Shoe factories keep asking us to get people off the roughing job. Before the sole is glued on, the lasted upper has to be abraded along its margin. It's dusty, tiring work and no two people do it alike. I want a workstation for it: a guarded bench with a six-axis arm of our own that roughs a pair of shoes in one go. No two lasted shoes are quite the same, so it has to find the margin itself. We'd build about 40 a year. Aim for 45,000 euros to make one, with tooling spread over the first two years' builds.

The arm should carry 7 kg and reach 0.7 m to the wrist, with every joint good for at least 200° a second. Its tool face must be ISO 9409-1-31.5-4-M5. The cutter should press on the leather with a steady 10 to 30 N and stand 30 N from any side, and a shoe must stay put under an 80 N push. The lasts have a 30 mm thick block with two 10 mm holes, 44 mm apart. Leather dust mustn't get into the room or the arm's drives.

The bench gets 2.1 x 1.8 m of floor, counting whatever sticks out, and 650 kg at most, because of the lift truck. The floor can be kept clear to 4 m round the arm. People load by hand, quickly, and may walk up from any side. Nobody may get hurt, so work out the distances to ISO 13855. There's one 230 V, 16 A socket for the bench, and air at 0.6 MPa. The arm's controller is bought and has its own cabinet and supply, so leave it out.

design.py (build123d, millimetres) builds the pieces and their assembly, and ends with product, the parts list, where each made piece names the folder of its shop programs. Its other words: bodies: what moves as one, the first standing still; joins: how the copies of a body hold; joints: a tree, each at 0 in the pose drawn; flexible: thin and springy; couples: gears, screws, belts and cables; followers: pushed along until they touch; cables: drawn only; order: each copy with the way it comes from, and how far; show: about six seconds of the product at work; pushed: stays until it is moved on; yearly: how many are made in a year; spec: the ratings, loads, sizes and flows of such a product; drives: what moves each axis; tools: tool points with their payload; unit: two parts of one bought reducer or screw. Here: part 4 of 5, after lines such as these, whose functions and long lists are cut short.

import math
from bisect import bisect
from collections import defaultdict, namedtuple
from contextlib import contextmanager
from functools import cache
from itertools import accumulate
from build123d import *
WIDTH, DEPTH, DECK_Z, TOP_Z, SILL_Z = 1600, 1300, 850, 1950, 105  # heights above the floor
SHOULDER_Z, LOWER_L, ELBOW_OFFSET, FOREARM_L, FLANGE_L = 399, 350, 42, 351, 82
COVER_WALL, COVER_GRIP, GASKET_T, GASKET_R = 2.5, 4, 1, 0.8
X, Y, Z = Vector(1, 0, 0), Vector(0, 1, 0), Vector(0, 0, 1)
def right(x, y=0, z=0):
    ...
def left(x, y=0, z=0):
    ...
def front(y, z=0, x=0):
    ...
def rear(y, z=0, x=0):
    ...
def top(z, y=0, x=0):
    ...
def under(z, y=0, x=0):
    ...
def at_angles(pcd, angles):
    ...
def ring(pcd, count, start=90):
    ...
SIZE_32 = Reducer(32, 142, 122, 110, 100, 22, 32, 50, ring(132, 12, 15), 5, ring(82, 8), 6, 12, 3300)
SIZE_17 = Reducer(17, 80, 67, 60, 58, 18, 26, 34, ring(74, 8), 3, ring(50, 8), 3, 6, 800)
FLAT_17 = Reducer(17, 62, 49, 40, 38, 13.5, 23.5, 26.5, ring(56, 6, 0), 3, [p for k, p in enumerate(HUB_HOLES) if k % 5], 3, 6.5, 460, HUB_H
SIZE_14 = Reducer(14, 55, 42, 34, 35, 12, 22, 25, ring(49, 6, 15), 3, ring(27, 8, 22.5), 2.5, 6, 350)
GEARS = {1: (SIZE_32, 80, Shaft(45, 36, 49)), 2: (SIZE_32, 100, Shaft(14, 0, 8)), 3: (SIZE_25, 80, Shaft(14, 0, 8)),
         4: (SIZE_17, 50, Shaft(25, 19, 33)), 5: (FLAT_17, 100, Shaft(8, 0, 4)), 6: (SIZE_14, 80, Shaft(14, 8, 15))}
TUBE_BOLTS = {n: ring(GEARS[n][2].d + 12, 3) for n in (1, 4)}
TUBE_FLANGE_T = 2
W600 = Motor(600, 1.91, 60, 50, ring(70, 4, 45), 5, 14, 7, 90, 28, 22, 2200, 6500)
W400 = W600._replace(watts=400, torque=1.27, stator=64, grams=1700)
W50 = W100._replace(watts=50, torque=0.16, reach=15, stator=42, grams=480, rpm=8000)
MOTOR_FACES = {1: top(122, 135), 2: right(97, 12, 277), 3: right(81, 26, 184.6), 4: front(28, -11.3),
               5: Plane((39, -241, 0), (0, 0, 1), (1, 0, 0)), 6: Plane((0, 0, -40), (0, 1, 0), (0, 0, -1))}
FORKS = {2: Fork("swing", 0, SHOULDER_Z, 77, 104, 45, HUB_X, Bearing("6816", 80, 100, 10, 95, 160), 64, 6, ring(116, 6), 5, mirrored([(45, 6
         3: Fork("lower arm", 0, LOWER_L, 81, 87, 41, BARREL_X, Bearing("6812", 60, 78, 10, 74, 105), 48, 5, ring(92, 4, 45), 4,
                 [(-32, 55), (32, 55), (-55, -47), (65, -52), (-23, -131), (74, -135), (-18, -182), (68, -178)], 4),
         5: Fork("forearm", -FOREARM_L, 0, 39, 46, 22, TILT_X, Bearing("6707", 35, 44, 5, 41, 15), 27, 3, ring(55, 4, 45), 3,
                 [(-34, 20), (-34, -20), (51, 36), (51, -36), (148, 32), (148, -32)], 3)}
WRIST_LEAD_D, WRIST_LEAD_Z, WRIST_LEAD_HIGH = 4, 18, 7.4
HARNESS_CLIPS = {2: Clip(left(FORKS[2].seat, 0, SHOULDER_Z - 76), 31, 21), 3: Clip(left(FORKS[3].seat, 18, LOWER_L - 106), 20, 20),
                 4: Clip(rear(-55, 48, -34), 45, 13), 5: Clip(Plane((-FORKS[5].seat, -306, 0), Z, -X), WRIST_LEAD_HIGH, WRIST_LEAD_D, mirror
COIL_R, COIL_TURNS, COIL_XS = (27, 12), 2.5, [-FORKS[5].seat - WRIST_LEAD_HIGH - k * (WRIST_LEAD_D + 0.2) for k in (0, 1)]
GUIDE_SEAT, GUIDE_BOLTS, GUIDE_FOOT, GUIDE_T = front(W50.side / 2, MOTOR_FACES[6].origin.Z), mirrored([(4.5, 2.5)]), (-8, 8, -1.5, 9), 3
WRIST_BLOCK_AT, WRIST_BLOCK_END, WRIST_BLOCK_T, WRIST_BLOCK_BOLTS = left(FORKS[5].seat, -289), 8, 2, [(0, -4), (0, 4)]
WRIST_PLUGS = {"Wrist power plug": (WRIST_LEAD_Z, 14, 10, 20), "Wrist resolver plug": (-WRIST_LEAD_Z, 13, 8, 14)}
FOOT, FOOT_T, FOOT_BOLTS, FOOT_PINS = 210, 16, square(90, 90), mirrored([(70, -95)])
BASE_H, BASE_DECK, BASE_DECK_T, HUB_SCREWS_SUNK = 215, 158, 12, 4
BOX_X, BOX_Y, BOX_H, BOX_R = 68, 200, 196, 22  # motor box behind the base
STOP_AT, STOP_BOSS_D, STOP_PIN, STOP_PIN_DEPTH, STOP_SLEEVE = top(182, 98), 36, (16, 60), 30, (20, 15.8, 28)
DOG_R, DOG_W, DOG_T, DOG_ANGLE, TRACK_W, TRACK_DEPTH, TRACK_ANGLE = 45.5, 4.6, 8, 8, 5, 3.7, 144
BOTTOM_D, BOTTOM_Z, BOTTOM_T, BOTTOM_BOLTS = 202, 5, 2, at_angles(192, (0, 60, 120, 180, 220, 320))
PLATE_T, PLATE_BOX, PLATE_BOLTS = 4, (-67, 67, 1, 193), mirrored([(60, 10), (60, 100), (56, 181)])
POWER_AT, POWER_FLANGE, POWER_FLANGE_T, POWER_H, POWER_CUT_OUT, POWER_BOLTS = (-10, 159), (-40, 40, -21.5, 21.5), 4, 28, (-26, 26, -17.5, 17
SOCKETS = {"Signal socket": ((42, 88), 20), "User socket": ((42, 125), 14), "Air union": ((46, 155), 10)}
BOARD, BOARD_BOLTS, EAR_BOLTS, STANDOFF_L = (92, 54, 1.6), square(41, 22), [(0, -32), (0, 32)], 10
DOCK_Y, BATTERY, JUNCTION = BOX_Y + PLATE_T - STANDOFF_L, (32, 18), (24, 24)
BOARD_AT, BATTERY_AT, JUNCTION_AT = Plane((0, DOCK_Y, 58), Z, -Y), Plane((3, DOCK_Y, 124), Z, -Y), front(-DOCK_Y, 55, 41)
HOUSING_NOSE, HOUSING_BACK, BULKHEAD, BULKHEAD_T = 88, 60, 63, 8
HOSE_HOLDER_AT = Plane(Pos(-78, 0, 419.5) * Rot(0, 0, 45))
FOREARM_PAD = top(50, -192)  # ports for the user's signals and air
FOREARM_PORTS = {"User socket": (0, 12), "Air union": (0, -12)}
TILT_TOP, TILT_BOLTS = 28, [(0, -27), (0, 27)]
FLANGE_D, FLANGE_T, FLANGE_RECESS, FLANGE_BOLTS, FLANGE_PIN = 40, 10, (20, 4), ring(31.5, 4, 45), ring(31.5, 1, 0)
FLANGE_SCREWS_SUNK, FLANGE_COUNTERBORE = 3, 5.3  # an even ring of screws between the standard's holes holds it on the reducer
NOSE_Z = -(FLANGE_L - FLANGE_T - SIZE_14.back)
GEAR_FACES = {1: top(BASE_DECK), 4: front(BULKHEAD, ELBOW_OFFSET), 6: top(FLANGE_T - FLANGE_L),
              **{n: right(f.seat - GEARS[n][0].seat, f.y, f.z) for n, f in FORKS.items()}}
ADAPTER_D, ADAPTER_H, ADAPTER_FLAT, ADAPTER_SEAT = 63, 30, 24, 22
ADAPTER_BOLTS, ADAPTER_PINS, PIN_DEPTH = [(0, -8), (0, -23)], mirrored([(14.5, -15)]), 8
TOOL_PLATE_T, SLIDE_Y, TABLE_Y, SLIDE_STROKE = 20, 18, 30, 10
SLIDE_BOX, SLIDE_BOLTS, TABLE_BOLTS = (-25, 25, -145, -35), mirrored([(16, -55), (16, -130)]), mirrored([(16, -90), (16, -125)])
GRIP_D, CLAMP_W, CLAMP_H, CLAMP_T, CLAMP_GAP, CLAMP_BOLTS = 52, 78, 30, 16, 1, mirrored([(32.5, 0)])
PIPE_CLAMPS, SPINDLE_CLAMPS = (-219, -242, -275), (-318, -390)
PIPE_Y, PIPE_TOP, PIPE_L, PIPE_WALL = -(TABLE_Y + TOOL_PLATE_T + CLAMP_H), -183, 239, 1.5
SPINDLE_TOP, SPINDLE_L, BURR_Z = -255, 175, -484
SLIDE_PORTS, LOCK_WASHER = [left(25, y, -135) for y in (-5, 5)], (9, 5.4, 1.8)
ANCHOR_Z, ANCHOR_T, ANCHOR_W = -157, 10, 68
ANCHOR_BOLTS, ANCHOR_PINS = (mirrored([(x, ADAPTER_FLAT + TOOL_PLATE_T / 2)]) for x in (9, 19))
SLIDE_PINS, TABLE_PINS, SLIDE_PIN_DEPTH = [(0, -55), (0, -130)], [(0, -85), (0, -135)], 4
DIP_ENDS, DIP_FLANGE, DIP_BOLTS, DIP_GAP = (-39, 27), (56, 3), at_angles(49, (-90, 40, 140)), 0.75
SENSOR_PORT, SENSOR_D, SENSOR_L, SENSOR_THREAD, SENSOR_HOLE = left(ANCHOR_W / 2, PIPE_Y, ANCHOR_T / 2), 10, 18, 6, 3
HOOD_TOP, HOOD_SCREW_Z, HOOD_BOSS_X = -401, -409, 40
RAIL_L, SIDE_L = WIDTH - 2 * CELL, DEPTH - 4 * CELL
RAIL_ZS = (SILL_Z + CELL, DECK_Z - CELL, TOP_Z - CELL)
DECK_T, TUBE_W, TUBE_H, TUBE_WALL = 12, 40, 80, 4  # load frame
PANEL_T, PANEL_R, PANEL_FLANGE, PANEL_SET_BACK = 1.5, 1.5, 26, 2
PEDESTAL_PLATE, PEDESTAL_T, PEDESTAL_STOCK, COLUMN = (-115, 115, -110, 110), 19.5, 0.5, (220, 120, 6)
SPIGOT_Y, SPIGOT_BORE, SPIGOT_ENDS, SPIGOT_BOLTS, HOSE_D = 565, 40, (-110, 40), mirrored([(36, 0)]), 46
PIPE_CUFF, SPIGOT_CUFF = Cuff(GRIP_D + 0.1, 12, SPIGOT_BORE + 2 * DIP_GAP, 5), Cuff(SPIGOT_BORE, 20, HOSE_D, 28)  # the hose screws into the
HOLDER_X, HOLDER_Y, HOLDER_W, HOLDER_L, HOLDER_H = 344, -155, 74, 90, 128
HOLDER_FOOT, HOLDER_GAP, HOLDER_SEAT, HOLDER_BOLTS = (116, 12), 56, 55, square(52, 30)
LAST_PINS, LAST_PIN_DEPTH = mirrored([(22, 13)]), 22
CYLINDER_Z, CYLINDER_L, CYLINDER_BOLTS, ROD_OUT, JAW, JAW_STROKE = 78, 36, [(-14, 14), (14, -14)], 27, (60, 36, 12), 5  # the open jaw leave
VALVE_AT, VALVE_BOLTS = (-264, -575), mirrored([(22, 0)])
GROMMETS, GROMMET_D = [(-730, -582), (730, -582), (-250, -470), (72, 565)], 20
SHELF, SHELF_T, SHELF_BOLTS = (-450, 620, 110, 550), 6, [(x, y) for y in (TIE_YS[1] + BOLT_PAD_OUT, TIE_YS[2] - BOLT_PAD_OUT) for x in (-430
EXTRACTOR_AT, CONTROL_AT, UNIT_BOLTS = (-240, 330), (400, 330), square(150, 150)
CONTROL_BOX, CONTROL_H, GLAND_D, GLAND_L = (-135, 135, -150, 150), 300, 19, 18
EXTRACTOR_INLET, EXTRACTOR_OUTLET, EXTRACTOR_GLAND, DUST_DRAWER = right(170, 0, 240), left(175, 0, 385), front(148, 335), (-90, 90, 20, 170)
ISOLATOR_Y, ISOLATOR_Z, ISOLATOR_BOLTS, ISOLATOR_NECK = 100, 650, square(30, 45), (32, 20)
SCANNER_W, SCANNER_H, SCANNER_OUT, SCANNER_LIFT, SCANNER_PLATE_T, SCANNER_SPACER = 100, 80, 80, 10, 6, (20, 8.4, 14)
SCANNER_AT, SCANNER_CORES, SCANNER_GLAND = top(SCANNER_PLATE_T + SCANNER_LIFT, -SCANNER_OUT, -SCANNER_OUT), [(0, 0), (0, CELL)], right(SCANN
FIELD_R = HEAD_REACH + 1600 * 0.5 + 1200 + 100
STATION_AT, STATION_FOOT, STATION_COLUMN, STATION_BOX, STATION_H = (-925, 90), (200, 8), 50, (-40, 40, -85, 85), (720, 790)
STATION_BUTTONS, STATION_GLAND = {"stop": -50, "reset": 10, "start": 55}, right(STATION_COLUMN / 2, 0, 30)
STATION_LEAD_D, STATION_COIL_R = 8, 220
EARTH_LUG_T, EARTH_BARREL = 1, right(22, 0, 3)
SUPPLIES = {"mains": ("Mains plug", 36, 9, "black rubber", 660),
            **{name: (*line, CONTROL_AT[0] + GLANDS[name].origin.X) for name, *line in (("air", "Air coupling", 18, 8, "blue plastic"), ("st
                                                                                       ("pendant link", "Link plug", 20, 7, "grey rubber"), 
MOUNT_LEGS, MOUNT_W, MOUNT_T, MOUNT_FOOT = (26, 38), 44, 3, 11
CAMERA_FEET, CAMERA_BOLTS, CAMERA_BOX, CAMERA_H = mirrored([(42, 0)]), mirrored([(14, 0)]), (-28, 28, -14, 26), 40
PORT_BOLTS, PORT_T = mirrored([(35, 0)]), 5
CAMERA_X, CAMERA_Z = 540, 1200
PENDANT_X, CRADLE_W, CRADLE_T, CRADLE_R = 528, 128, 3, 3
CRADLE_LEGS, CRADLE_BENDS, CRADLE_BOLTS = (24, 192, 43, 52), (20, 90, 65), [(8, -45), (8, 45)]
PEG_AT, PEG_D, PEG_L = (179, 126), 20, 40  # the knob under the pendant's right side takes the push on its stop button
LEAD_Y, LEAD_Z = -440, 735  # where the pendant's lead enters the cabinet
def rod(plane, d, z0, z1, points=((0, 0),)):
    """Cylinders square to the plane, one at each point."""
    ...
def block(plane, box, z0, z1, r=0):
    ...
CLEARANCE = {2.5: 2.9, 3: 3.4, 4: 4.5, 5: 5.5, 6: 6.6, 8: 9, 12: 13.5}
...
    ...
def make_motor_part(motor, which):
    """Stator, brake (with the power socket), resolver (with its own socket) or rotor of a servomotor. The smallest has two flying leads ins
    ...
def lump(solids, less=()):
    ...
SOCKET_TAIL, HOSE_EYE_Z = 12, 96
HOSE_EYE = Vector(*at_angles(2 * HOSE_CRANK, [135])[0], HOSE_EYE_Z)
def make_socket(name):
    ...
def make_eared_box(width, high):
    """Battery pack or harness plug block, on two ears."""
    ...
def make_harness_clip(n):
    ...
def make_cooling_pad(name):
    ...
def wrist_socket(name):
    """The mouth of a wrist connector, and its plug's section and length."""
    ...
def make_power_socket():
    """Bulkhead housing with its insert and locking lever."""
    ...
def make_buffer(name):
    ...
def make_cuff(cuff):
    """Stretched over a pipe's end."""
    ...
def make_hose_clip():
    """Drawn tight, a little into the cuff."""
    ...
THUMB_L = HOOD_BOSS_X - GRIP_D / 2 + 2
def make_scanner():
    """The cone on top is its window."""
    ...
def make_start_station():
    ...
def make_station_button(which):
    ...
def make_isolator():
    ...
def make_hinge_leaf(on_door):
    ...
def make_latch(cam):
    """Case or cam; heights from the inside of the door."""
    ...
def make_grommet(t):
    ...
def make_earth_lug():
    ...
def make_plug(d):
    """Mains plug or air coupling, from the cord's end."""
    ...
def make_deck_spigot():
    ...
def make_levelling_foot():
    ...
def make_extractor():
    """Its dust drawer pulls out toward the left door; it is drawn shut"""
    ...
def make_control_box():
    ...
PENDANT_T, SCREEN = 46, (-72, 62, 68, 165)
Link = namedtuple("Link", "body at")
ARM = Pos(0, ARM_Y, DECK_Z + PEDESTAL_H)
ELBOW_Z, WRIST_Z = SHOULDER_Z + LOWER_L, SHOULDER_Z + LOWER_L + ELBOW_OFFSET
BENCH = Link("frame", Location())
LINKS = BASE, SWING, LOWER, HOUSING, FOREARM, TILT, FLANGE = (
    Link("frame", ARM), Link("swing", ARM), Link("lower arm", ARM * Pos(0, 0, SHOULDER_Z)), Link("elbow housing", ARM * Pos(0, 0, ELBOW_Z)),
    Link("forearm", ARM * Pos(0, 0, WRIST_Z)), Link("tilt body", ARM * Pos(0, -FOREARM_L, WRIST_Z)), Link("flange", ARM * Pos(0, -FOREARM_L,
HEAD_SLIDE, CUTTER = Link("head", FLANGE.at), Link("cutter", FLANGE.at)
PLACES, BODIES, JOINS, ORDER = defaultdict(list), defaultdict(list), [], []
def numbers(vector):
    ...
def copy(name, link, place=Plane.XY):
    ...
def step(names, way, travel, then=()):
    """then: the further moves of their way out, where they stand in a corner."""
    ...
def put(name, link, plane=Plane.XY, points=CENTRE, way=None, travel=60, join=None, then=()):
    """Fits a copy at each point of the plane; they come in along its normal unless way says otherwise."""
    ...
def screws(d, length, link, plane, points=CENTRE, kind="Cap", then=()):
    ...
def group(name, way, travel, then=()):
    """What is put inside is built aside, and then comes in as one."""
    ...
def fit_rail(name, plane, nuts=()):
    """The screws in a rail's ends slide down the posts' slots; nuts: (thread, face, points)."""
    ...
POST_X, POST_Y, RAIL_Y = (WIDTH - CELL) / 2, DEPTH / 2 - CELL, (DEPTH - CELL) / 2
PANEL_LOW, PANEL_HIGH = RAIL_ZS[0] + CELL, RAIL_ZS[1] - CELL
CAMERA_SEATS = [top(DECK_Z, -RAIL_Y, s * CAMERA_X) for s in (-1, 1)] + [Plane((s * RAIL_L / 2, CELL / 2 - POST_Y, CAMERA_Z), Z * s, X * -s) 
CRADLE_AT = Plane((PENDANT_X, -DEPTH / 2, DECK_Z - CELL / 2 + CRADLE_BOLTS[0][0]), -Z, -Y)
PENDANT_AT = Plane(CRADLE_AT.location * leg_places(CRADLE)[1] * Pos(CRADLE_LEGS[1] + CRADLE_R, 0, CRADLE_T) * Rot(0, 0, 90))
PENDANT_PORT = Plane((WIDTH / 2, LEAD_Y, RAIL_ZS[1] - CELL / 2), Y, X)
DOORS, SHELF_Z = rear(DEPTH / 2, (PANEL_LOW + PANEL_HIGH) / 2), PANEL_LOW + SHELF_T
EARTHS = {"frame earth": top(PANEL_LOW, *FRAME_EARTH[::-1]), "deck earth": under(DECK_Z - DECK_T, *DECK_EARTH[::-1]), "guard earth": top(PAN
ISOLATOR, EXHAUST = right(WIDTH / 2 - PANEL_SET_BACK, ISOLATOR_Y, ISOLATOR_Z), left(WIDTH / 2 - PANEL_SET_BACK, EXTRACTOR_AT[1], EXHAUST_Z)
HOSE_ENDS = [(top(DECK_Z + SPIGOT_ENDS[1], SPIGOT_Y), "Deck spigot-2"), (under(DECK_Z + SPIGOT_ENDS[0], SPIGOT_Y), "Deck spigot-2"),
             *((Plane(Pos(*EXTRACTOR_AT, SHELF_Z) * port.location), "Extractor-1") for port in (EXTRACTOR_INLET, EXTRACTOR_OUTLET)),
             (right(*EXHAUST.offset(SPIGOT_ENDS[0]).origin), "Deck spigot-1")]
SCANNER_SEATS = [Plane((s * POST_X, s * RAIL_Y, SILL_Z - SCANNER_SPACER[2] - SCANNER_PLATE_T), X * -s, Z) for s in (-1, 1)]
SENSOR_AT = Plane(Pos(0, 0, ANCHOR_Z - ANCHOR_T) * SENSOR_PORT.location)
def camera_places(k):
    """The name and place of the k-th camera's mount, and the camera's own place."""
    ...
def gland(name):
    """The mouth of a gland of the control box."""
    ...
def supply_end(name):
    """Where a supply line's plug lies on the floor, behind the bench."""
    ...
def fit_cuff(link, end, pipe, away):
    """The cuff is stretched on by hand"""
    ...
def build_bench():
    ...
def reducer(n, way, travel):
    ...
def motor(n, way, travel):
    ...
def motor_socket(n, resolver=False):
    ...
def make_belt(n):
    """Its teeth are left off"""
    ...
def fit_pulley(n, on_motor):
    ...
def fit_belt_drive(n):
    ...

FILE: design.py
def fit_roll_reducer(n, ring_screw):
    """Reducers 1 and 4 are bolted to the link that they turn."""
    gear, face, link = GEARS[n][0], GEAR_FACES[n], Link(LINKS[n].body, LINKS[n - 1].at)
    with group(f"gear {n}", -face.z_dir, 60):
        reducer(n, face.z_dir, 20)
        fit_pulley(n, False)
        put(f"Cable tube {n}", link, face.offset(gear.length), travel=100)
        screws(3, 6, link, face.offset(gear.length + TUBE_FLANGE_T), TUBE_BOLTS[n], "Button")
    screws(gear.screw, ring_screw, link, Plane(face.offset(gear.seat).origin, -face.x_dir, -face.z_dir), gear.bolts)


def fit_buffers(n):
    for name, at in BUFFER_SEATS[n]:
        put(name, LINKS[n - 1], at, travel=160)


def fit_pitch_joint(n, ring_screw, hub_screw, support_screw, heads="Cap"):
    """The reducer goes in from the right; its hub is screwed from the left, through the empty bearing seat."""
    f, gear, fork, inner = FORKS[n], GEARS[n][0], LINKS[n - 1], LINKS[n]
    with group(f"gear {n}", X, 90):
        reducer(n, X, 20)
        fit_pulley(n, False)
    screws(gear.screw, ring_screw, fork, GEAR_FACES[n].offset(gear.back), gear.bolts)
    screws(gear.hub_screw, hub_screw, inner, left(-f.inside), gear.hub_bolts, heads, then=(X * -200,))
    rings = step([copy(f"Bearing {f.bearing.name} {which} ring", Link(on.body, inner.at), left(f.half - f.bearing.width)) for which, on in (("outer", inner), ("inner", fork))], -X, 70)
    JOINS.append([rings[0], f"{inner.body.capitalize()}-1", "press"])
    with group(f"support {n}", -X, 60):
        put(f"Side support {n}", fork, left(f.seat, f.y, f.z))
        put(f"Wave washer {n}", fork, left(f.half, f.y, f.z), way=X, travel=20)
    screws(f.screw, support_screw, fork, left(f.seat + f.flange_t, f.y, f.z), f.bolts, heads)
    put(f"Harness clip {n}", fork, HARNESS_CLIPS[n].seat, HARNESS_CLIPS[n].points)
    fit_belt_drive(n)


def fit_cover(name, piece, link, turn=Location(), mirror=False):
    s = SEAMS[name]
    plane = left(*s.plane.origin) if mirror else Plane(turn * s.plane.location)
    put(f"{name.capitalize()} gasket", link, s.plane.offset(-2 * s.plane.origin.X - GASKET_T) if mirror else plane, way=plane.z_dir)
    put(piece, link, Plane(turn), way=plane.z_dir)
    screws(s.screw, {3: 10, 4: 12}[s.screw], link, plane.offset(GASKET_T + COVER_GRIP), flipped(s.bolts) if mirror else s.bolts)


def build_arm():
    put("Base", BASE)
    put("Dowel 6x16", BASE, top(-PIN_DEPTH), FOOT_PINS, -Z, 20, join=("Base-1", "press"))
    put("Dowel 16x60", BASE, STOP_AT.offset(-STOP_PIN_DEPTH), travel=70, join=("Base-1", "press"))
    put("Stop buffer", BASE, STOP_AT, join=("Dowel 16x60-1", "press"))
    with group("swing", Z, 120):
        put("Swing", SWING)
        fit_roll_reducer(1, 20)
        fit_buffers(2)
    screws(6, 20, BASE, under(BASE_DECK - BASE_DECK_T + HUB_SCREWS_SUNK), SIZE_32.hub_bolts)
    fit_belt_drive(1)
    put("Bottom cover", BASE, top(BOTTOM_Z - BOTTOM_T), way=-Z)
    screws(4, 8, BASE, under(BOTTOM_Z - BOTTOM_T), BOTTOM_BOLTS, "Button")
    with group("electronics", Y, 60):
        put("Connector plate", BASE, rear(BOX_Y))
        put("Standoff", BASE, front(-BOX_Y - PLATE_T), STANDOFFS, Y, join=("Connector plate-1", "press"))
        for name, at in (("Measurement board", BOARD_AT), ("Battery", BATTERY_AT), ("Harness plug block", JUNCTION_AT)):
            put(name, BASE, at)
        screws(3, 6, BASE, front(BOARD[2] - DOCK_Y), STANDOFFS, "Button")
        for name, (at, _) in SOCKETS.items():
            put(name, BASE, rear(BOX_Y + PLATE_T), [at])
        put("Power socket", BASE, rear(BOX_Y + PLATE_T), [POWER_AT])
        screws(4, 8, BASE, rear(BOX_Y + PLATE_T + POWER_FLANGE_T), shifted(POWER_BOLTS, POWER_AT), "Button")
    screws(4, 10, BASE, rear(BOX_Y + PLATE_T), PLATE_BOLTS, "Button")
    put("Lower arm", LOWER, travel=200)
    fit_pitch_joint(2, 20, 20, 16)
    fit_buffers(3)
    put("Elbow housing", HOUSING, travel=160)
    fit_pitch_joint(3, 12, 16, 12)
    put("Stop dog", Link("stop dog", FOREARM.at), front((HOUSING_NOSE + FOREARM_ROOT - DOG_T) / 2))
    with group("wrist", -Y, 80):
        put("Forearm", FOREARM)
        fit_roll_reducer(4, 16)
        fit_buffers(5)
        with group("tilt body", -Y, 110):
            put("Tilt body", TILT)
            put("Dowel 4x8", TILT, right(FORKS[5].inside), FLAT_17.hub_pins, travel=20, join=("Tilt body-1", "press"))
        fit_pitch_joint(5, 16, 10, 8, "Button")
        motor(6, Z, 100)
        screws(4, 12, TILT, NOSE.offset(-4.5), W50.bolts)
        guide = Plane(MOTOR_FACES[6].location * GUIDE_SEAT.location)
        put("Lead guide", TILT, guide)
        screws(3, 8, TILT, guide.offset(GUIDE_T), GUIDE_BOLTS, "Button", then=(X * -60,))
        step([copy(name, FOREARM, WRIST_BLOCK_AT) for name in ("Wrist socket block", *WRIST_PLUGS)], -X, 40)
        screws(3, 8, FOREARM, WRIST_BLOCK_AT.offset(WRIST_BLOCK_T), WRIST_BLOCK_BOLTS, "Button")
        reducer(6, -Z, 30)
        screws(3, 16, TILT, under(NOSE_Z + SIZE_14.seat - SIZE_14.back), [(u, -v) for u, v in SIZE_14.bolts])
        with group("tool flange", -Z, 60):
            put("Tool flange", FLANGE)
            put("Dowel 5x10", FLANGE, top(-5), FLANGE_PIN, -Z, 20, join=("Tool flange-1", "press"))
        screws(SIZE_14.hub_screw, 12, FLANGE, under(FLANGE_SCREWS_SUNK), SIZE_14.hub_bolts)
        put("Tilt cap", TILT)
        screws(3, 8, TILT, top(TILT_TOP + 3), TILT_BOLTS)
        for name, at in FOREARM_PORTS.items():
            put(name, FOREARM, FOREARM_PAD, [at])
    screws(3, 12, HOUSING, rear(BULKHEAD_T - BULKHEAD, ELBOW_OFFSET), SIZE_17.hub_bolts)
    fit_belt_drive(4)
    put("Harness clip 4", HOUSING, HARNESS_CLIPS[4].seat, travel=130)
    for turn, wrist_cover in ((0, "Wrist belt cover"), (180, "Wrist cover")):
        fit_cover("swing", "Swing cover", SWING, Rot(0, 0, turn))
        fit_cover("wrist", wrist_cover, FOREARM, Rot(0, turn, 0))
    fit_cover("arm", "Arm belt cover", LOWER)
    fit_cover("arm", "Arm cable cover", LOWER, mirror=True)
    fit_cover("elbow", "Elbow cover", HOUSING)
    put("Hose holder", LOWER, HOSE_HOLDER_AT)


def clamp(name, y, z, heights, way):
    """Holds a round part between pairs of clamp halves, which two screws draw onto the carrier."""
    points = [(0, height - CLAMP_T / 2) for height in heights]
    halves = [[copy("Clamp half", HEAD_SLIDE, Plane((0, y, v), X * (s * way.Y), Z)) for _, v in points] for s in (1, -1)]
    step(halves[0], way, 40)
    if name == "Spindle":
        step([copy(name, HEAD_SLIDE, top(z, y)), *(copy(part, CUTTER, top(z - SPINDLE_L)) for part in ("Spindle shaft", "Spindle collet"))], way, 60)
    else:
        with group("pipe", way, 80):
            pipe, = put(name, HEAD_SLIDE, top(z, y))
            put("Hose cuff", HEAD_SLIDE, top(PIPE_TOP, y), join=(pipe, "glue"))
    step(halves[1], way, 40)
    face, bolts = Plane((0, y + way.Y * CLAMP_H, 0), X * -way.Y, way), shifted(CLAMP_BOLTS, *[(0, v) for v in heights])
    put("Lock washer", HEAD_SLIDE, face, bolts, travel=20)
    screws(5, 70, HEAD_SLIDE, face.offset(LOCK_WASHER[2]), bolts)


def build_head():
    with group("tool adapter", -Z, 60):
        put("Tool adapter", FLANGE)
        put("Dowel 6x16", FLANGE, rear(ADAPTER_FLAT - PIN_DEPTH), ADAPTER_PINS, travel=20, join=("Tool adapter-1", "press"))
    screws(5, 30, FLANGE, under(-ADAPTER_SEAT), FLANGE_BOLTS, then=(Z * -40, Y * -200))
    put("Hanger", FLANGE, rear(ADAPTER_FLAT))
    step([copy("Air slide", FLANGE), copy("Air slide table", HEAD_SLIDE)], -Y, 80)
    screws(6, 35, FLANGE, rear(ADAPTER_FLAT + TOOL_PLATE_T), ADAPTER_BOLTS)
    put("Dowel 5x24", FLANGE, rear(ADAPTER_FLAT - SLIDE_PIN_DEPTH), SLIDE_PINS, travel=30, join=("Hanger-1", "press"))
    screws(6, 30, FLANGE, rear(ADAPTER_FLAT + TOOL_PLATE_T), SLIDE_BOLTS)
    put("Dowel 5x10", FLANGE, top(ANCHOR_Z - 5), ANCHOR_PINS, -Z, join=("Hanger-1", "press"))
    put("Hose anchor", FLANGE, top(ANCHOR_Z - ANCHOR_T), way=-Z)
    screws(5, 20, FLANGE, under(ANCHOR_Z - ANCHOR_T), [(u, -v) for u, v in ANCHOR_BOLTS])
    put("Vacuum sensor", FLANGE, SENSOR_AT)
    put("Carrier", HEAD_SLIDE, front(TABLE_Y), way=-Z, travel=110)
    put("Dowel 5x24", HEAD_SLIDE, front(TABLE_Y - SLIDE_PIN_DEPTH), TABLE_PINS, travel=30, join=("Carrier-1", "press"))
    screws(6, 30, HEAD_SLIDE, front(TABLE_Y + TOOL_PLATE_T), TABLE_BOLTS, "Button")
    clamp("Spindle", 0, SPINDLE_TOP, SPINDLE_CLAMPS, Y)
    put("Burr", CUTTER, top(BURR_Z), way=-Z, join=("Spindle collet-1", "clamp"))
    clamp("Suction pipe", PIPE_Y, PIPE_TOP - PIPE_L / 2, PIPE_CLAMPS, -Y)
    put("Dip tube", FLANGE, top(ANCHOR_Z, PIPE_Y), travel=45, then=(Y * -100,))
    screws(3, 10, FLANGE, top(ANCHOR_Z + DIP_FLANGE[1], PIPE_Y), DIP_BOLTS)
    fit_cuff(FLANGE, top(ANCHOR_Z + DIP_ENDS[1], PIPE_Y), "Dip tube-1", -Y)
    put("Hood", HEAD_SLIDE, way=-Z, travel=95)
    for side in (right, left):
        put("Insert", HEAD_SLIDE, side(HOOD_BOSS_X, PIPE_Y, HOOD_SCREW_Z), join=("Hood-1", "press"))  # knurled, and melted in
        put("Thumb screw", HEAD_SLIDE, side(GRIP_D / 2 + THUMB_L, PIPE_Y, HOOD_SCREW_Z))


def build_fittings():
    for k, (x, y) in enumerate(HOLDERS, 1):
        holder, jaw = Link("frame", Pos(x, y, DECK_Z)), Link(f"jaw {k}", Pos(x, y, DECK_Z))
        cheek = front(HOLDER_L / 2, CYLINDER_Z)
        put("Last holder", holder)
        put("Dowel 10x50", holder, top(HOLDER_SEAT - LAST_PIN_DEPTH), LAST_PINS, travel=100, join=(f"Last holder-{k}", "press"))
        screws(5, 20, holder, top(HOLDER_FOOT[1]), HOLDER_BOLTS)
        step([copy("Clamp cylinder", holder, cheek), copy("Clamp cylinder rod", jaw, cheek)], -Y, 40)
        screws(5, 40, holder, cheek.offset(CYLINDER_L - 5), CYLINDER_BOLTS)
        put("Jaw", jaw, rear(ROD_OUT - HOLDER_L / 2, CYLINDER_Z), way=Z, travel=80)
        screws(6, 16, jaw, rear(ROD_OUT - HOLDER_L / 2 + JAW[2] - 7, CYLINDER_Z))
    put("Valve block", BENCH, top(DECK_Z), [VALVE_AT])
    screws(4, 30, BENCH, top(DECK_Z + 22), shifted(VALVE_BOLTS, VALVE_AT))
    for k, face in enumerate(CAMERA_SEATS):
        name, mount, camera = camera_places(k)
        with group(f"camera {k + 1}", face.z_dir, 30):
            put(name, BENCH, mount)
            put("Camera", BENCH, camera)
            screws(4, 10, BENCH, Plane(camera.offset(-MOUNT_T).origin, camera.x_dir, -camera.z_dir), CAMERA_BOLTS, "Button")
        screws(5, 12, BENCH, face.offset(MOUNT_T), CAMERA_FEET, "Button")
    back = Plane(CRADLE_AT.location * leg_places(CRADLE)[1] * Pos(*PEG_AT))
    with group("pendant holder", -Y, 60):
        put("Pendant holder", BENCH, CRADLE_AT)
        put("Pendant peg", BENCH, back.offset(CRADLE_T))
        screws(6, 10, BENCH, Plane(back.origin, back.x_dir, -back.z_dir))
    screws(5, 12, BENCH, CRADLE_AT.offset(CRADLE_T), CRADLE_BOLTS, "Button")
    step([copy(f"Pendant {which}", BENCH, PENDANT_AT) for which in ("case", "screen", "keypad", "joystick", "stop button")], -X, 260)
    JOINS.extend(["Pendant case-1", rest, "rests"] for rest in ("Pendant holder-1", "Pendant peg-1"))
    put("Pendant socket", BENCH, PENDANT_PORT)
    screws(5, 16, BENCH, PENDANT_PORT.offset(PORT_T), PORT_BOLTS)
    for y in (-RAIL_Y, RAIL_Y):
        fit_rail("Long rail", right(0, y, RAIL_ZS[2]))


def make_pendant_socket():
    return lump([block(Plane.XY, (-42, 42, -12, 12), 0, PORT_T, 4), block(Plane.XY, (-20, 20, -14, 14), 0, 24, 4)], rod(Plane.XY, CLEARANCE[5], 0, PORT_T, PORT_BOLTS))


DRIVEN_BY, WHEELS = {}, defaultdict(list)
build_bench()
with group("arm", Z, 60):
    build_arm()
for bolt in FOOT_BOLTS:
    screws(12, 55, BASE, top(FOOT_T), [bolt], then=(X * 2 * bolt[0], Z * 1000))
put("Nut M12", BASE, under(-PEDESTAL_T), FOOT_BOLTS, travel=20)
build_head()
build_fittings()


# ---------------------------------------------------------------- cables
def cable(d, finish, corners, at=ARM, radius=None):
    """Straight runs between corners (link, x, y, z), with round bends."""
    points, through = [(at * Pos(*c[1:])).position for c in corners], []
    ways = [(b - a).normalized() for a, b in zip(points, points[1:])]
    for k, (corner, p) in enumerate(zip(corners, points)):
        before, after = ways[max(k - 1, 0)], ways[min(k, len(ways) - 1)]
        run = (radius or 3.5 * d) * math.tan(math.radians(before.get_angle(after)) / 2)
        through += [[corner[0].body, numbers(q), numbers(way)] for q, way in ([(p - before * run, before), (p + after * run, after)] if run > 1 else [(p, after)])]
    return {"d": d, "finish": finish, "through": through}


def loop(d, finish, points, first, last):
    """A free loop through points (link, x, y, z) that starts and ends in given directions."""
    ps = [Vector(*p[1:]) for p in points]
    ways = [first, *[((c - b).normalized() + (b - a).normalized()).normalized() for a, b, c in zip(ps, ps[1:], ps[2:])], last]
    return {"d": d, "finish": finish, "through": [[p[0].body, numbers(q), numbers(way)] for p, q, way in zip(points, ps, ways)]}


# The harness: greased single ETFE cores in braided sleeves, laid untwisted at the middle of each range. It bows ahead of axes 2, 3 and 4 and passes them freely from clip to clip
TRUNK = [(BASE, 0, 0, 80), (SWING, 0, 0, 238), (SWING, -80, -8, 238), (SWING, -108, 0, 296), (SWING, -108, 0, SHOULDER_Z - 58), (SWING, -108, 46, SHOULDER_Z - 25),
         (SWING, -108, 46, SHOULDER_Z + 18), (LOWER, -108, -6, SHOULDER_Z + 9), (LOWER, -28, -6, SHOULDER_Z + 9), (LOWER, -28, 18, SHOULDER_Z + 118), (LOWER, -101, 18, SHOULDER_Z + 198),
         (LOWER, -101, 18, ELBOW_Z - 60), (LOWER, -101, 44, ELBOW_Z - 24), (LOWER, -101, 44, ELBOW_Z + 14), (HOUSING, -101, -8, ELBOW_Z + 6), (HOUSING, -34, -10, ELBOW_Z + 6),
         (HOUSING, -34, -10, WRIST_Z + 30), (HOUSING, -28, 58, WRIST_Z + 26), (HOUSING, 0, 58, WRIST_Z), (FOREARM, 0, -125, WRIST_Z)]
STRANDS = ring(8.4, 6, 0) + ring(15.2, 6, 30)  # the inner six run on to the forearm
LEAD_TAILS = [[((-43, 11, -1), (8, -1, 19)), ((-33.5, 7.5, 7.5), (18, -11, 5)), ((-20, 2.5, 9), X)],  # places and ways of motor 6's leads inside the side support
              [((-47.5, 12, -0.5), (7, 0, 18)), ((-37, 3.5, 10.5), (16, -13, 5)), ((-20, -2.5, 9), X)]]
TAIL_Y, JUNCTION_X, JUNCTION_Y = BOX_Y + PLATE_T - SOCKET_TAIL, JUNCTION_AT.origin.X, DOCK_Y - JUNCTION[1]
BOARD_PLUGS = {"arm resolvers": (-25, 19), "wrist resolvers": (0, 19), "link": (30, -12), "battery": (26, 21)}


def strand(place, count):
    """The first corners of the trunk, for one of its strands."""
    points = [Vector(*c[1:]) for c in TRUNK]
    ways = [(b - a).normalized() for a, b in zip(points, points[1:])]
    out = [points[0] + Vector(*STRANDS[place])]
    for corner, before, after in zip(points[1:], ways, ways[1:] + ways[-1:]):
        out.append(out[-1] + before * ((corner - out[-1]).dot(before + after) / before.dot(before + after)))
    return [(c[0], *p) for c, p in zip(TRUNK, out)][:count]


def up_the_trunk(place, z, count):
    return [(BASE, *STRANDS[place], z), *strand(place, count)[1:]]


def plug(n, lead, resolver=False):
    """The last corner of a motor's lead, and its plug."""
    link = LINKS[n - 1]
    return [(link, *(ARM.inverse() * link.at * motor_socket(n, resolver).offset(out).location).position) for out in (lead, 0)]


def power_lead(n, high, place, z, count, rest):
    """From the plug block at the height high, right of motor 1, and up the trunk."""
    start = [(BASE, JUNCTION_X + 5, y, high) for y in (JUNCTION_Y, 66)]
    return cable(5 if n < 4 else 4, "orange rubber", [*start, *up_the_trunk(place, z, count), *rest], radius=15)


def from_board(n, y):
    """A resolver's lead, from the board and left of motor 1 as far as y."""
    over, end = to_board("arm resolvers" if n < 4 else "wrist resolvers", 20, 6 * ((n - 1) % 3 - 1))
    return [end, over, *((BASE, -50, v, over[3]) for v in (over[2], y))]


def resolver_lead(n, place, z, count, rest):
    return cable(4, "green rubber", [*from_board(n, 66), *up_the_trunk(place, z, count), *rest], radius=15)


def wrist_plug_end(name, out):
    """A point on the axis of a wrist connector, out plug lengths from its mouth."""
    mouth, _, length = wrist_socket(name)
    return (WRIST_BLOCK_AT.location * mouth.offset(out * length).location).position + Z * WRIST_Z


def to_wrist(name):
    x, y, z = wrist_plug_end(name, 0.5)
    return [(FOREARM, x + 24, -178, z), (FOREARM, x, -222, z), (FOREARM, x, y, z)]


def flying_lead(name, x, start, tail):
    """From its connector through a clip, inward round axis 5 from the angle start as a clock spring, through the guide's eye and along tail into motor 6."""
    z, end, clip = WRIST_PLUGS[name][0], round(360 * COIL_TURNS), HARNESS_CLIPS[5].seat.origin.Y
    points = [(FOREARM, (COIL_XS[0], y + FOREARM_L, z), -Y) for y in (WRIST_BLOCK_AT.origin.Y - WRIST_BLOCK_END, clip - 4)]
    for angle in (*range(start, end, 45), end - 20, end + 20):
        a, r = math.radians(angle), COIL_R[0] + (COIL_R[1] - COIL_R[0]) * min(angle / end, 1)
        points.append((FOREARM if angle < end - 20 else TILT, (x, -r * math.sin(a), r * math.cos(a)), (0, -math.cos(a), -math.sin(a))))
    points += [(TILT, *p) for p in tail]
    return [[link.body, numbers((TILT.at * Pos(at)).position), numbers(Vector(way).normalized())] for link, at, way in points]


def from_socket(name, run):
    (u, z), _ = SOCKETS[name]
    return [(BASE, -u, TAIL_Y, z), (BASE, -u, TAIL_Y - run, z)]


def to_board(name, high, pin=0):
    x, y = BOARD_PLUGS[name]
    return [(BASE, *BOARD_AT.from_local_coords((x + pin, y, z))) for z in (high, BOARD[2])]


def battery_lead(finish, pin, x):
    over, end = to_board("battery", 14, pin)
    return cable(1.5, finish, [(BASE, x, over[2], BATTERY_AT.origin.Z - BATTERY[0] / 2), (BASE, x, *over[2:]), over, end])


def user_line(name, finish, place, high, low):
    port, start = FOREARM_PAD.origin.Y + FOREARM_PORTS[name][1], from_socket(name, 16)
    past_motor = [(*start[0][:2], v, z) for v, z in ((156, high), (110, high), (66, low))]
    return cable(4, finish, [*start, *past_motor, *up_the_trunk(place, low, len(TRUNK)),
                             (FOREARM, 0, port, WRIST_Z + FOREARM_PORTS[name][1]), (FOREARM, 0, port, WRIST_Z + FOREARM_PAD.origin.Z - SOCKET_TAIL)], radius=15)


def to_control_box(grommet, k, dx=0, dy=0):
    """Down through a grommet of the deck, and under the joists to the k-th gland of the control box."""
    (x, y), end, z = GROMMETS[grommet], gland(k).origin, PANEL_HIGH - 40 - 10 * k
    return [(BENCH, x + dx, y + dy, z), (BENCH, end.X, end.Y, z), (BENCH, *end)]


def from_gland(name, d, finish, end):
    """A short lead from the control box into a mouth."""
    return loop(d, finish, [(BENCH, *gland(name).origin), (BENCH, *end.origin)], gland(name).z_dir, -end.z_dir)


def supply_line(name, start=()):
    """From its gland, or from the corners start, down behind the shelf to its plug."""
    start, end = start or [(BENCH, *gland(name).origin)], supply_end(name).origin
    return cable(*SUPPLIES[name][2:4], [*start, *((BENCH, end.X, SHELF[3] + 30, z) for z in (start[-1][3], end.Z)), (BENCH, *end)], BENCH.at)


def from_isolator(dy, x):
    return [(BENCH, u, ISOLATOR_Y + dy, ISOLATOR_Z) for u in (ISOLATOR.origin.X - ISOLATOR_NECK[1], x)]


def scanner_lead(k, name, y):
    """Down beside the post, under the frame, and up to its gland at the depth y."""
    face, end = SCANNER_SEATS[k], gland(name).origin
    start = (face.location * SCANNER_AT.location * SCANNER_GLAND.offset(GLAND_L).location).position
    *down, below = accumulate((face.x_dir * 70, Z * -50, face.y_dir * SCANNER_OUT), initial=start)
    corners = dict.fromkeys(tuple(numbers(p)) for p in (*down, below, (end.X, below.Y, below.Z), (end.X, y, below.Z), (end.X, y, end.Z), end))
    return cable(6, "yellow rubber", [(BENCH, *p) for p in corners], BENCH.at)


def station_lead():
    """Down to the floor and round a coil that is longer than the radius of the scanners' fields."""
    start, end, low = gland("start station").origin, STATION_GLAND.offset(GLAND_L).origin + Vector(*STATION_AT), STATION_LEAD_D / 2
    lead = cable(STATION_LEAD_D, "yellow rubber", [(BENCH, *p) for p in (start, (start.X, end.Y, start.Z), (start.X, end.Y, low), (0, end.Y, low))], BENCH.at)
    steps = 8 * math.ceil(FIELD_R / (math.tau * STATION_COIL_R))
    for k in range(1, steps + 1):
        a = math.radians(45 * k)
        at = (-STATION_COIL_R * math.sin(a), end.Y - STATION_COIL_R * (1 - math.cos(a)), low + (end.Z - low) * k / steps)
        lead["through"].append([BENCH.body, numbers(at), numbers((-math.cos(a), -math.sin(a), 0))])
    lead["through"].append([BENCH.body, numbers(end), numbers(-X)])
    return lead


def from_camera(k, run):
    """Out of the camera's outer or lower side."""
    return [(BENCH, *camera_places(k)[2].from_local_coords(((CAMERA_BOX[1] + out) * (-1, 1, 1, -1)[k], 0, CAMERA_H / 2))) for out in (0, run)]


def over_the_deck(k, side, dy=-5):
    x, y = GROMMETS[k]
    run = [(BENCH, u, y + dy, DECK_Z + z) for u, z in ((side * (CAMERA_X + 60), 3), (x - side * 60, 3), (x, 32))]
    return cable(5, "light grey rubber", [*from_camera(k, 13), *run, *to_control_box(k, k + 2, 0, dy)], BENCH.at)


def down_the_post(grommet):
    x, y = GROMMETS[grommet]
    post = math.copysign(RAIL_L / 2 - 3, x)
    return [*from_camera(grommet + 2, 9), *((BENCH, u, y, z) for u, z in ((post, CAMERA_Z - 58), (post, DECK_Z + 40), (x, DECK_Z + 14)))]


TOOL_Y, TOOL_Z = FLANGE.at.position.Y, FLANGE.at.position.Z
HOSE_Z = TOOL_Z + ANCHOR_Z + DIP_ENDS[1]
HOSE = [(FLANGE, 0, TOOL_Y + PIPE_Y, HOSE_Z), (FLANGE, 0, TOOL_Y + PIPE_Y, HOSE_Z + SPIGOT_CUFF.lip), (FLANGE, 77, -128, 1745), (FOREARM, 156, -112, 1852), (FOREARM, 206, -72, 1965),
        (FOREARM, 202, 0, 2036), (HOUSING, 148, 95, 2034), (HOUSING, 64, 180, 1992), (LOWER, -18, 240, 1966),
        (LOWER, *(LOWER.at * HOSE_HOLDER_AT.location * Pos(HOSE_EYE)).position), (LOWER, -136, 385, 1900), (LOWER, -108, 460, 1795), (LOWER, -30, 520, 1640), (SWING, 0, 560, 1400),
        (BENCH, 0, SPIGOT_Y, 1100), (BENCH, *HOSE_ENDS[0][0].origin)]
# Under the deck the hose swings out to the right, to come square into the extractor
UNDER_DECK, INLET, HOSE_BEND_R = HOSE_ENDS[1][0], HOSE_ENDS[2][0], 145

CABINET_HOSE = [UNDER_DECK.origin, UNDER_DECK.offset(90).origin, (95, 560, 555), (125, 450, 460), INLET.offset(105).origin, INLET.origin]


TIED_SIDES = [(-3, 1, 2), (-3, 1, 1), (-7, 1, 0), (-2, -2, -3), (0, 0, -1), (0, 0, -1), (2, 2, -3), (3, 4, -1), (4, 1, -1), (4, -1, 1), (3, 0, 1), (1, 0, 0)]


TIED_R, TIED_TURNS, HOSE_TIES = HOSE_D / 2 + 12, (0, 12, 21, 29), (3, 6)


def across_hose(k):
    """The plane across the hose at its k-th point; its X points at the lines that are tied on."""
    _, at, way = SUCTION_HOSE["through"][k]
    return Plane(at, Vector(way).cross(Vector(TIED_SIDES[k - 2])).cross(Vector(way)), way)


def hose_tie(k):
    """A cable tie round the hose and its lines."""
    plane, close = Plane(across_hose(k).location * Rot(0, 0, TIED_TURNS[-1] / 2)), HOSE_D / 2 + 1.5
    turns = [(close, a) for a in (180, 220, 260, 295)] + [(TIED_R + 4.5, -17), (TIED_R + 4, 17)] + [(close, a) for a in (65, 100, 140, 180)]
    return loop(3, "white plastic", [(HOSE[k][0], *plane.from_local_coords(*at_angles(2 * r, [a]))) for r, a in turns], -plane.y_dir, -plane.y_dir)


def beside_hose(d, finish, start, first, turn, k, dx, dy):
    """A line that is tied along the hose, turn degrees further round it, and goes down the rear grommet."""
    x, y = GROMMETS[3]
    tied = [(HOSE[i][0], *across_hose(i).from_local_coords(*at_angles(2 * TIED_R, [turn]))) for i in range(2, 2 + len(TIED_SIDES))]
    upper = loop(d, finish, [*start, *tied, (BENCH, x + dx, y + dy, DECK_Z + 60)], first, -Z)
    upper["through"] += cable(d, finish, [(BENCH, x + dx, y + dy, DECK_Z), *to_control_box(3, k, dx, dy)], BENCH.at)["through"]
    return upper


def slide_line(port, turn, k):
    x, y, z = (FLANGE.at * port.offset(18).location).position
    dy = port.origin.Y
    return beside_hose(4, "white plastic", [(FLANGE, x, y, z), (FLANGE, -76 - dy / 2, dy / 2 - 72, 1584), (FLANGE, -56 - dy / 2, -114 - dy / 2, 1602), (FLANGE, -26, -124 - dy / 2, 1672)],
                       -X, turn, k, -3, -dy / 2)


SUCTION_HOSE = loop(HOSE_D, "#8d9094 plastic", HOSE, Z, -Z)  # its corrugation and its earthed wire are left off
SUCTION_HOSE["through"][1][2] = numbers(Z)  # it leaves its cuff straight
LEAD_X, EXTRACTOR_LEAD = WIDTH / 2 + 16, EXTRACTOR_GLAND.offset(GLAND_L).origin + Vector(*EXTRACTOR_AT, SHELF_Z)
CABLES = [
    cable(10, "black rubber", [(BASE, -POWER_AT[0], TAIL_Y, POWER_AT[1]), (BASE, JUNCTION_X, TAIL_Y - 62, POWER_AT[1]), (BASE, JUNCTION_X, TAIL_Y - 62, 75), (BASE, JUNCTION_X, JUNCTION_Y, 75)]),
    cable(5, "grey rubber", [*from_socket("Signal socket", 20), *to_board("link", 22)]),
    battery_lead("red rubber", -1, 14),
    battery_lead("black rubber", 1, -10),
    cable(5, "orange rubber", [(BASE, JUNCTION_X - 4, JUNCTION_Y, plug(1, 22)[0][3]), (BASE, JUNCTION_X - 4, *plug(1, 22)[0][2:]), *plug(1, 22)]),
    cable(4, "green rubber", [*from_board(1, 84), *plug(1, 21, True)]),
    power_lead(2, 62, 7, 98, 1, [(SWING, *STRANDS[7], 205), *plug(2, 20)]),
    resolver_lead(2, 6, 46, 1, [(SWING, *STRANDS[6], 217), (SWING, 12, 46, 230), (SWING, -32, 46, 230), *plug(2, 17, True)]),
    power_lead(3, 34, 10, 38, 8, [(LOWER, 0, -6, SHOULDER_Z + 1), *plug(3, 45)]),
    resolver_lead(3, 11, 44, 10, plug(3, 15, True)),
    power_lead(4, 41, 8, 52, 15, [(HOUSING, -62, -9, ELBOW_Z - 2), *plug(4, 18)]),
    resolver_lead(4, 9, 40, 15, [(HOUSING, -62, -2, ELBOW_Z + 2), (HOUSING, -41, 24, ELBOW_Z + 2), *plug(4, 18, True)]),
    power_lead(5, 48, 0, 42, len(TRUNK), plug(5, 30)),
    resolver_lead(5, 5, 44, len(TRUNK), plug(5, 14, True)),
    power_lead(6, 55, 3, 82, len(TRUNK), to_wrist("Wrist power plug")),
    resolver_lead(6, 4, 48, len(TRUNK), to_wrist("Wrist resolver plug")),
    {"d": WRIST_LEAD_D, "finish": "orange rubber", "through": flying_lead("Wrist power plug", COIL_XS[0], 0, LEAD_TAILS[0])},
    {"d": WRIST_LEAD_D, "finish": "green rubber", "through": flying_lead("Wrist resolver plug", COIL_XS[1], -90, LEAD_TAILS[1])},
    user_line("User socket", "black rubber", 2, 114.5, 80),
    user_line("Air union", "blue plastic", 1, 119.5, 86),
    SUCTION_HOSE,
    cable(HOSE_D, "#8d9094 plastic", [(BENCH, *corner) for corner in CABINET_HOSE], BENCH.at, HOSE_BEND_R),
    cable(HOSE_D, "#8d9094 plastic", [(BENCH, *end.origin) for end, _ in HOSE_ENDS[3:]], BENCH.at),
    beside_hose(6, "light grey rubber", [(HEAD_SLIDE, 0, TOOL_Y, TOOL_Z + SPINDLE_TOP), (HEAD_SLIDE, 40, -56, 1562), (FLANGE, 44, -74, 1660)], Z, 0, 6, 3.5, 0),
    *[slide_line(port, turn, k) for port, turn, k in zip(SLIDE_PORTS, TIED_TURNS[1:], (7, 8))],
    beside_hose(3, "light grey rubber", [(FLANGE, *(FLANGE.at * SENSOR_AT.offset(SENSOR_L).location).position), (FLANGE, -68, -132, 1610), (FLANGE, -26, -134, 1672)], -X, TIED_TURNS[3], 10, 1.5, 5.5),
    *[hose_tie(k) for k in HOSE_TIES],
    supply_line("mains", from_isolator(6, SUPPLIES["mains"][4])),
    cable(*SUPPLIES["mains"][2:4], [*from_isolator(-6, SHELF[1]), *((BENCH, SHELF[1], y, gland("mains").origin.Z) for y in (ISOLATOR_Y - 6, CONTROL_AT[1])), (BENCH, *gland("mains").origin)], BENCH.at),
    *[supply_line(name) for name in SUPPLIES if name != "mains"],
    scanner_lead(0, "front scanner", SHELF[2] - 20),
    scanner_lead(1, "rear scanner", RAIL_Y - SCANNER_GLAND.origin.Y),
    station_lead(),
    cable(8, "black rubber", [(BENCH, *gland("extractor").origin), (BENCH, *gland("extractor").offset(50).origin), (BENCH, 0, EXTRACTOR_LEAD.Y - 50, EXTRACTOR_LEAD.Z),
                              (BENCH, *(EXTRACTOR_LEAD - Y * 50)), (BENCH, *EXTRACTOR_LEAD)], BENCH.at),
    *[from_gland(name, 4, "#8fb52a rubber", Plane(face.location * EARTH_BARREL.location)) for name, face in EARTHS.items()],
    cable(5, "grey rubber", [(BENCH, LEAD_X, LEAD_Y, PENDANT_PORT.origin.Z - 14), (BENCH, LEAD_X, LEAD_Y, LEAD_Z), (BENCH, gland(9).origin.X, LEAD_Y, LEAD_Z),
                             (BENCH, gland(9).origin.X, CONTROL_AT[1], LEAD_Z), (BENCH, *gland(9).origin)], BENCH.at),
    loop(9, "#a3182a rubber", [(BENCH, *PENDANT_AT.from_local_coords((-140, 108, PENDANT_T / 2))), (BENCH, 327, -700, 670), (BENCH, 342, -700, 420), (BENCH, 445, -700, 208),
                               (BENCH, 605, -700, 125), (BENCH, 762, -690, 207), (BENCH, 858, -660, 510), (BENCH, 838, -560, 750), (BENCH, *PENDANT_PORT.from_local_coords((-20, 0, 14)))], -X, Y),
    *[cable(5, "light grey rubber", [*down_the_post(k), *to_control_box(k, k)], BENCH.at) for k in (0, 1)],
    *[over_the_deck(k, s) for k, s in enumerate((-1, 1))],
    *[cable(5, finish, [(BENCH, GROMMETS[2][0] + dx, VALVE_AT[1] + 18, DECK_Z + 21), (BENCH, GROMMETS[2][0] + dx, GROMMETS[2][1], DECK_Z + 21), *to_control_box(2, k, dx)], BENCH.at)
      for k, dx, finish in ((4, -3, "light grey rubber"), (5, 3, "blue plastic"))],
    *[cable(4, "grey plastic", [(BENCH, VALVE_AT[0] + dx, VALVE_AT[1] + 18, DECK_Z + 4), (BENCH, VALVE_AT[0] + dx, -430, DECK_Z + 4), (BENCH, x, -320, DECK_Z + 4),
                                (BENCH, x, y - HOLDER_L / 2 - 30, DECK_Z + 4), (BENCH, x, y - HOLDER_L / 2 - 30, DECK_Z + CYLINDER_Z - 25)], BENCH.at) for (x, y), dx in zip(HOLDERS, (-6, -14))]]


# ---------------------------------------------------------------- motion
# Rated torques: motor x belt x reducer x 0.76 at most, and within the reducer's permissible average (27 Nm on axis 5, 7.7 on axis 6). Peaks are the reducers' repeated ones at most.
# Axes 1 to 5 meet their stops within 3 degrees beyond these ranges; axis 6 carries no cable inside and turns freely.
# The ranges are the arm's own; in the guard, with the head on, the controller keeps it off the rails and off its own tool
AXES = {1: (Z, (-170, 170), 288, 100, 200), 2: (X, (-100, 135), 240, 175, 300), 3: (X, (-200, 70), 300, 82, 150),  # direction, range, speed, rated and peak torque
        4: (-Y, (-270, 270), 400, 20, 44), 5: (X, (-130 - 90, 130 - 90), 405, 20, 37), 6: (-Z, (-400, 400), 600, 6.2, 16)}  # axis 5 is drawn 90 degrees down


def reach(x, y, z, lean=0, spin=0):
    """Joint values that bring the burr to x, y, z, with the head leaning sideways by lean degrees."""
    tool = Vector(math.sin(math.radians(lean)), 0, -math.cos(math.radians(lean)))
    wrist, fore = Vector(x, y, z) - tool * (FLANGE_L - BURR_Z) - LOWER.at.position, math.hypot(FOREARM_L, ELBOW_OFFSET)
    corner = lambda a, b, c: math.degrees(math.acos((a * a + b * b - c * c) / (2 * a * b)))
    a1 = math.degrees(math.atan2(wrist.X, -wrist.Y))
    a2 = wrist.get_angle(Z) - corner(LOWER_L, wrist.length, fore)
    a3 = 90 + math.degrees(math.atan2(ELBOW_OFFSET, FOREARM_L)) - corner(LOWER_L, fore, wrist.length)
    t = tool.rotate(Axis.Z, -a1).rotate(Axis.X, -a2 - a3)
    angles = (a1, a2, a3, math.degrees(math.atan2(t.X, -t.Z)), t.get_angle(-Y) - 90, spin)
    return {f"axis {n}": round(a, 1) for n, a in enumerate(angles, 1)}


ROUND_THE_SHOE = [reach(-HOLDER_X + 65 * math.sin(math.radians(a)), HOLDER_Y + 45 - 130 * math.cos(math.radians(a)), DECK_Z + 200,
                        -8 * math.sin(math.radians(a)), -75 * math.sin(math.radians(a))) for a in range(-180, 181, 45)]
SHOW = [{"move": {"clamp 1": JAW_STROKE, "clamp 2": JAW_STROKE}, "seconds": 0.4},
        {"move": {**ROUND_THE_SHOE[0], "float": SLIDE_STROKE / 2}, "seconds": 1.4},
        *[{"move": {**pose, "spindle": 720 * k}, "seconds": 0.45, "steady": True} for k, pose in enumerate(ROUND_THE_SHOE[1:], 1)],
        {"move": {**dict.fromkeys(ROUND_THE_SHOE[0], 0), "float": 0, "clamp 1": 0, "clamp 2": 0}, "seconds": 1.4}]


def copies(name, piece):
    return [place * piece for place in PLACES[name]]


if __name__ == "__main__":
    assembly = Compound(children=[
        *copies("Sill", make_sawn("Sill")),  # Sill
        *copies("Joist", make_sawn("Joist")),  # Joist
        *copies("Bolt pad", make_plate(bolt_pad())),  # Bolt pad
        *copies("Foot pad", make_plate(foot_pad())),  # Foot pad
        *copies("Leg", make_sawn("Leg")),  # Leg
        *copies("Bearer", make_sawn("Bearer")),  # Bearer
        *copies("Levelling foot", make_levelling_foot()),  # Levelling foot
        *copies("Nut M16", make_nut(16)),  # Nut M16
        *copies("Post", make_sawn("Post")),  # Post
        *copies("Slot nut M5", make_slot_nut(5)),  # Slot nut M5
        *copies("Scanner plate", make_plate(scanner_plate())),  # Scanner plate
        *copies("Safety scanner", make_scanner()),  # Safety scanner
        *copies("Scanner spacer", sleeve(*SCANNER_SPACER)),  # Scanner spacer
        *copies("Nut M5", make_nut(5)),  # Nut M5
        *copies("Start station", make_start_station()),  # Start station
        *copies("Station stop button", make_station_button("stop")),  # Station stop button
        *copies("Station reset button", make_station_button("reset")),  # Station reset button
        *copies("Station start button", make_station_button("start")),  # Station start button
        *copies("Side rail", make_sawn("Side rail")),  # Side rail
        *copies("Slot nut M8", make_slot_nut(8)),  # Slot nut M8
        *copies("Left panel", make_folded(panel("Left panel"))),  # Left panel
        *copies("Nut M6", make_nut(6)),  # Nut M6
        *copies("Right panel", make_folded(panel("Right panel"))),  # Right panel
        *copies("Isolator", make_isolator()),  # Isolator
        *copies("Long rail", make_sawn("Long rail")),  # Long rail
        *copies("Front panel", make_folded(panel("Front panel"))),  # Front panel
        *copies("Shelf", make_plate(shelf())),  # Shelf
        *copies("Extractor", make_extractor()),  # Extractor
        *copies("Control box", make_control_box()),  # Control box
        *copies("Deck", make_plate(deck())),  # Deck
        *copies("Grommet", make_grommet(DECK_T)),  # Grommet
        *copies("Deck spigot", make_deck_spigot()),  # Deck spigot
        *copies("Spigot cuff", make_cuff(SPIGOT_CUFF)),  # Spigot cuff
        *copies("Hose clip", make_hose_clip()),  # Hose clip
        *copies("Earth lug", make_earth_lug()),  # Earth lug
        *copies("Panel grommet", make_grommet(PANEL_T)),  # Panel grommet
        *copies("Mains plug", make_plug(SUPPLIES["mains"][1])),  # Mains plug
        *copies("Air coupling", make_plug(SUPPLIES["air"][1])),  # Air coupling
        *copies("Stop plug", make_plug(SUPPLIES["stop"][1])),  # Stop plug
        *copies("Link plug", make_plug(SUPPLIES["data"][1])),  # Link plug
        *copies("Service panel", make_folded(service_panel())),  # Service panel
        *copies("Latch", make_latch(False)),  # Latch
        *copies("Latch cam", make_latch(True)),  # Latch cam
        *copies("Hinge frame leaf", make_hinge_leaf(False)),  # Hinge frame leaf
        *copies("Hinge door leaf", make_hinge_leaf(True)),  # Hinge door leaf
        *copies("Pedestal plate", make_plate(pedestal_plate())),  # Pedestal plate
        *copies("Pedestal column", make_sawn("Pedestal column")),  # Pedestal column
        *copies("Dowel 6x16", make_dowel(6, 16)),  # Dowel 6x16
        *copies("Base", make_base()),  # Base
        *copies("Dowel 16x60", make_dowel(*STOP_PIN)),  # Dowel 16x60
        *copies("Swing", make_swing()),  # Swing
        *copies("Reducer 1 ring", make_reducer_part(1, "ring")),  # Reducer 1 ring
        *copies("Reducer 1 seal", make_reducer_part(1, "seal")),  # Reducer 1 seal
        *copies("Reducer 1 hub", make_reducer_part(1, "hub")),  # Reducer 1 hub
        *copies("Reducer 1 wave generator", make_reducer_part(1, "wave generator")),  # Reducer 1 wave generator
        *copies("Pulley 5M 40", make_pulley("Pulley 5M 40")),  # Pulley 5M 40
        *copies("Key 5x5x12", make_key("Key 5x5x12")),  # Key 5x5x12
        *copies("Circlip 45", make_circlip(45)),  # Circlip 45
        *copies("Cable tube 1", make_round(cable_tube(1))),  # Cable tube 1
        *copies("Stop buffer", sleeve(*STOP_SLEEVE)),  # Stop buffer
        *copies("Shoulder buffer", make_buffer("Shoulder buffer")),  # Shoulder buffer
        *copies("Motor 400 W stator", make_motor_part(W400, "stator")),  # Motor 400 W stator
        *copies("Motor 400 W brake", make_motor_part(W400, "brake")),  # Motor 400 W brake
        *copies("Motor 400 W resolver", make_motor_part(W400, "resolver")),  # Motor 400 W resolver
        *copies("Motor 400 W rotor", make_motor_part(W400, "rotor")),  # Motor 400 W rotor
        *copies("Base motor plate", make_plate(motor_plate("Base motor plate"))),  # Base motor plate
        *copies("Pulley 5M 30", make_pulley("Pulley 5M 30")),  # Pulley 5M 30
        *copies("End washer 14", make_end_washer(14)),  # End washer 14
        *copies("Cooling pad", make_cooling_pad("Cooling pad")),  # Cooling pad
        *copies("Small cooling pad", make_cooling_pad("Small cooling pad")),  # Small cooling pad
        *copies("Belt 1", make_belt(1)),  # Belt 1
        *copies("Bottom cover", make_plate(bottom_cover())),  # Bottom cover
        *copies("Connector plate", make_plate(connector_plate())),  # Connector plate
        *copies("Standoff", sleeve(4.2, 3, STANDOFF_L)),  # Standoff
        *copies("Measurement board", make_measurement_board()),  # Measurement board
        *copies("Battery", make_eared_box(*BATTERY)),  # Battery
        *copies("Harness plug block", make_eared_box(*JUNCTION)),  # Harness plug block
        *copies("Power socket", make_power_socket()),  # Power socket
        *copies("Signal socket", make_socket("Signal socket")),  # Signal socket
        *copies("User socket", make_socket("User socket")),  # User socket
        *copies("Air union", make_socket("Air union")),  # Air union
        *copies("Lower arm", make_lower_arm()),  # Lower arm
        *copies("Reducer 2 ring", make_reducer_part(2, "ring")),  # Reducer 2 ring
        *copies("Reducer 2 seal", make_reducer_part(2, "seal")),  # Reducer 2 seal
        *copies("Reducer 2 hub", make_reducer_part(2, "hub")),  # Reducer 2 hub
        *copies("Reducer 2 wave generator", make_reducer_part(2, "wave generator")),  # Reducer 2 wave generator
        *copies("Bearing 6816 outer ring", make_bearing_ring(2, True)),  # Bearing 6816 outer ring
        *copies("Bearing 6816 inner ring", make_bearing_ring(2, False)),  # Bearing 6816 inner ring
        *copies("Side support 2", make_round(side_support(2))),  # Side support 2
        *copies("Wave washer 2", make_wave_washer(2)),  # Wave washer 2
        *copies("Harness clip 2", make_harness_clip(2)),  # Harness clip 2
        *copies("Motor 600 W stator", make_motor_part(W600, "stator")),  # Motor 600 W stator
        *copies("Motor 600 W brake", make_motor_part(W600, "brake")),  # Motor 600 W brake
        *copies("Motor 600 W resolver", make_motor_part(W600, "resolver")),  # Motor 600 W resolver
        *copies("Motor 600 W rotor", make_motor_part(W600, "rotor")),  # Motor 600 W rotor
        *copies("Pitch motor plate", make_plate(motor_plate("Pitch motor plate"))),  # Pitch motor plate
        *copies("Pulley 5M 24", make_pulley("Pulley 5M 24")),  # Pulley 5M 24
        *copies("Belt 2", make_belt(2)),  # Belt 2
        *copies("Elbow buffer", make_buffer("Elbow buffer")),  # Elbow buffer
        *copies("Arm buffer", make_buffer("Arm buffer")),  # Arm buffer
        *copies("Elbow housing", make_elbow_housing()),  # Elbow housing
        *copies("Reducer 3 ring", make_reducer_part(3, "ring")),  # Reducer 3 ring
        *copies("Reducer 3 seal", make_reducer_part(3, "seal")),  # Reducer 3 seal
        *copies("Reducer 3 hub", make_reducer_part(3, "hub")),  # Reducer 3 hub
        *copies("Reducer 3 wave generator", make_reducer_part(3, "wave generator")),  # Reducer 3 wave generator
        *copies("Bearing 6812 outer ring", make_bearing_ring(3, True)),  # Bearing 6812 outer ring
        *copies("Bearing 6812 inner ring", make_bearing_ring(3, False)),  # Bearing 6812 inner ring
        *copies("Side support 3", make_round(side_support(3))),  # Side support 3
        *copies("Wave washer 3", make_wave_washer(3)),  # Wave washer 3
        *copies("Harness clip 3", make_harness_clip(3)),  # Harness clip 3
        *copies("Belt 3", make_belt(3)),  # Belt 3
        *copies("Stop dog", make_stop_dog()),  # Stop dog
        *copies("Forearm", make_forearm()),  # Forearm
        *copies("Reducer 4 ring", make_reducer_part(4, "ring")),  # Reducer 4 ring
        *copies("Reducer 4 seal", make_reducer_part(4, "seal")),  # Reducer 4 seal
        *copies("Reducer 4 hub", make_reducer_part(4, "hub")),  # Reducer 4 hub
        *copies("Reducer 4 wave generator", make_reducer_part(4, "wave generator")),  # Reducer 4 wave generator
        *copies("Pulley 3M 40", make_pulley("Pulley 3M 40")),  # Pulley 3M 40
        *copies("Key 2x2x6", make_key("Key 2x2x6")),  # Key 2x2x6
        *copies("Circlip 25", make_circlip(25)),  # Circlip 25
        *copies("Cable tube 4", make_round(cable_tube(4))),  # Cable tube 4
        *copies("Wrist buffer", make_buffer("Wrist buffer")),  # Wrist buffer
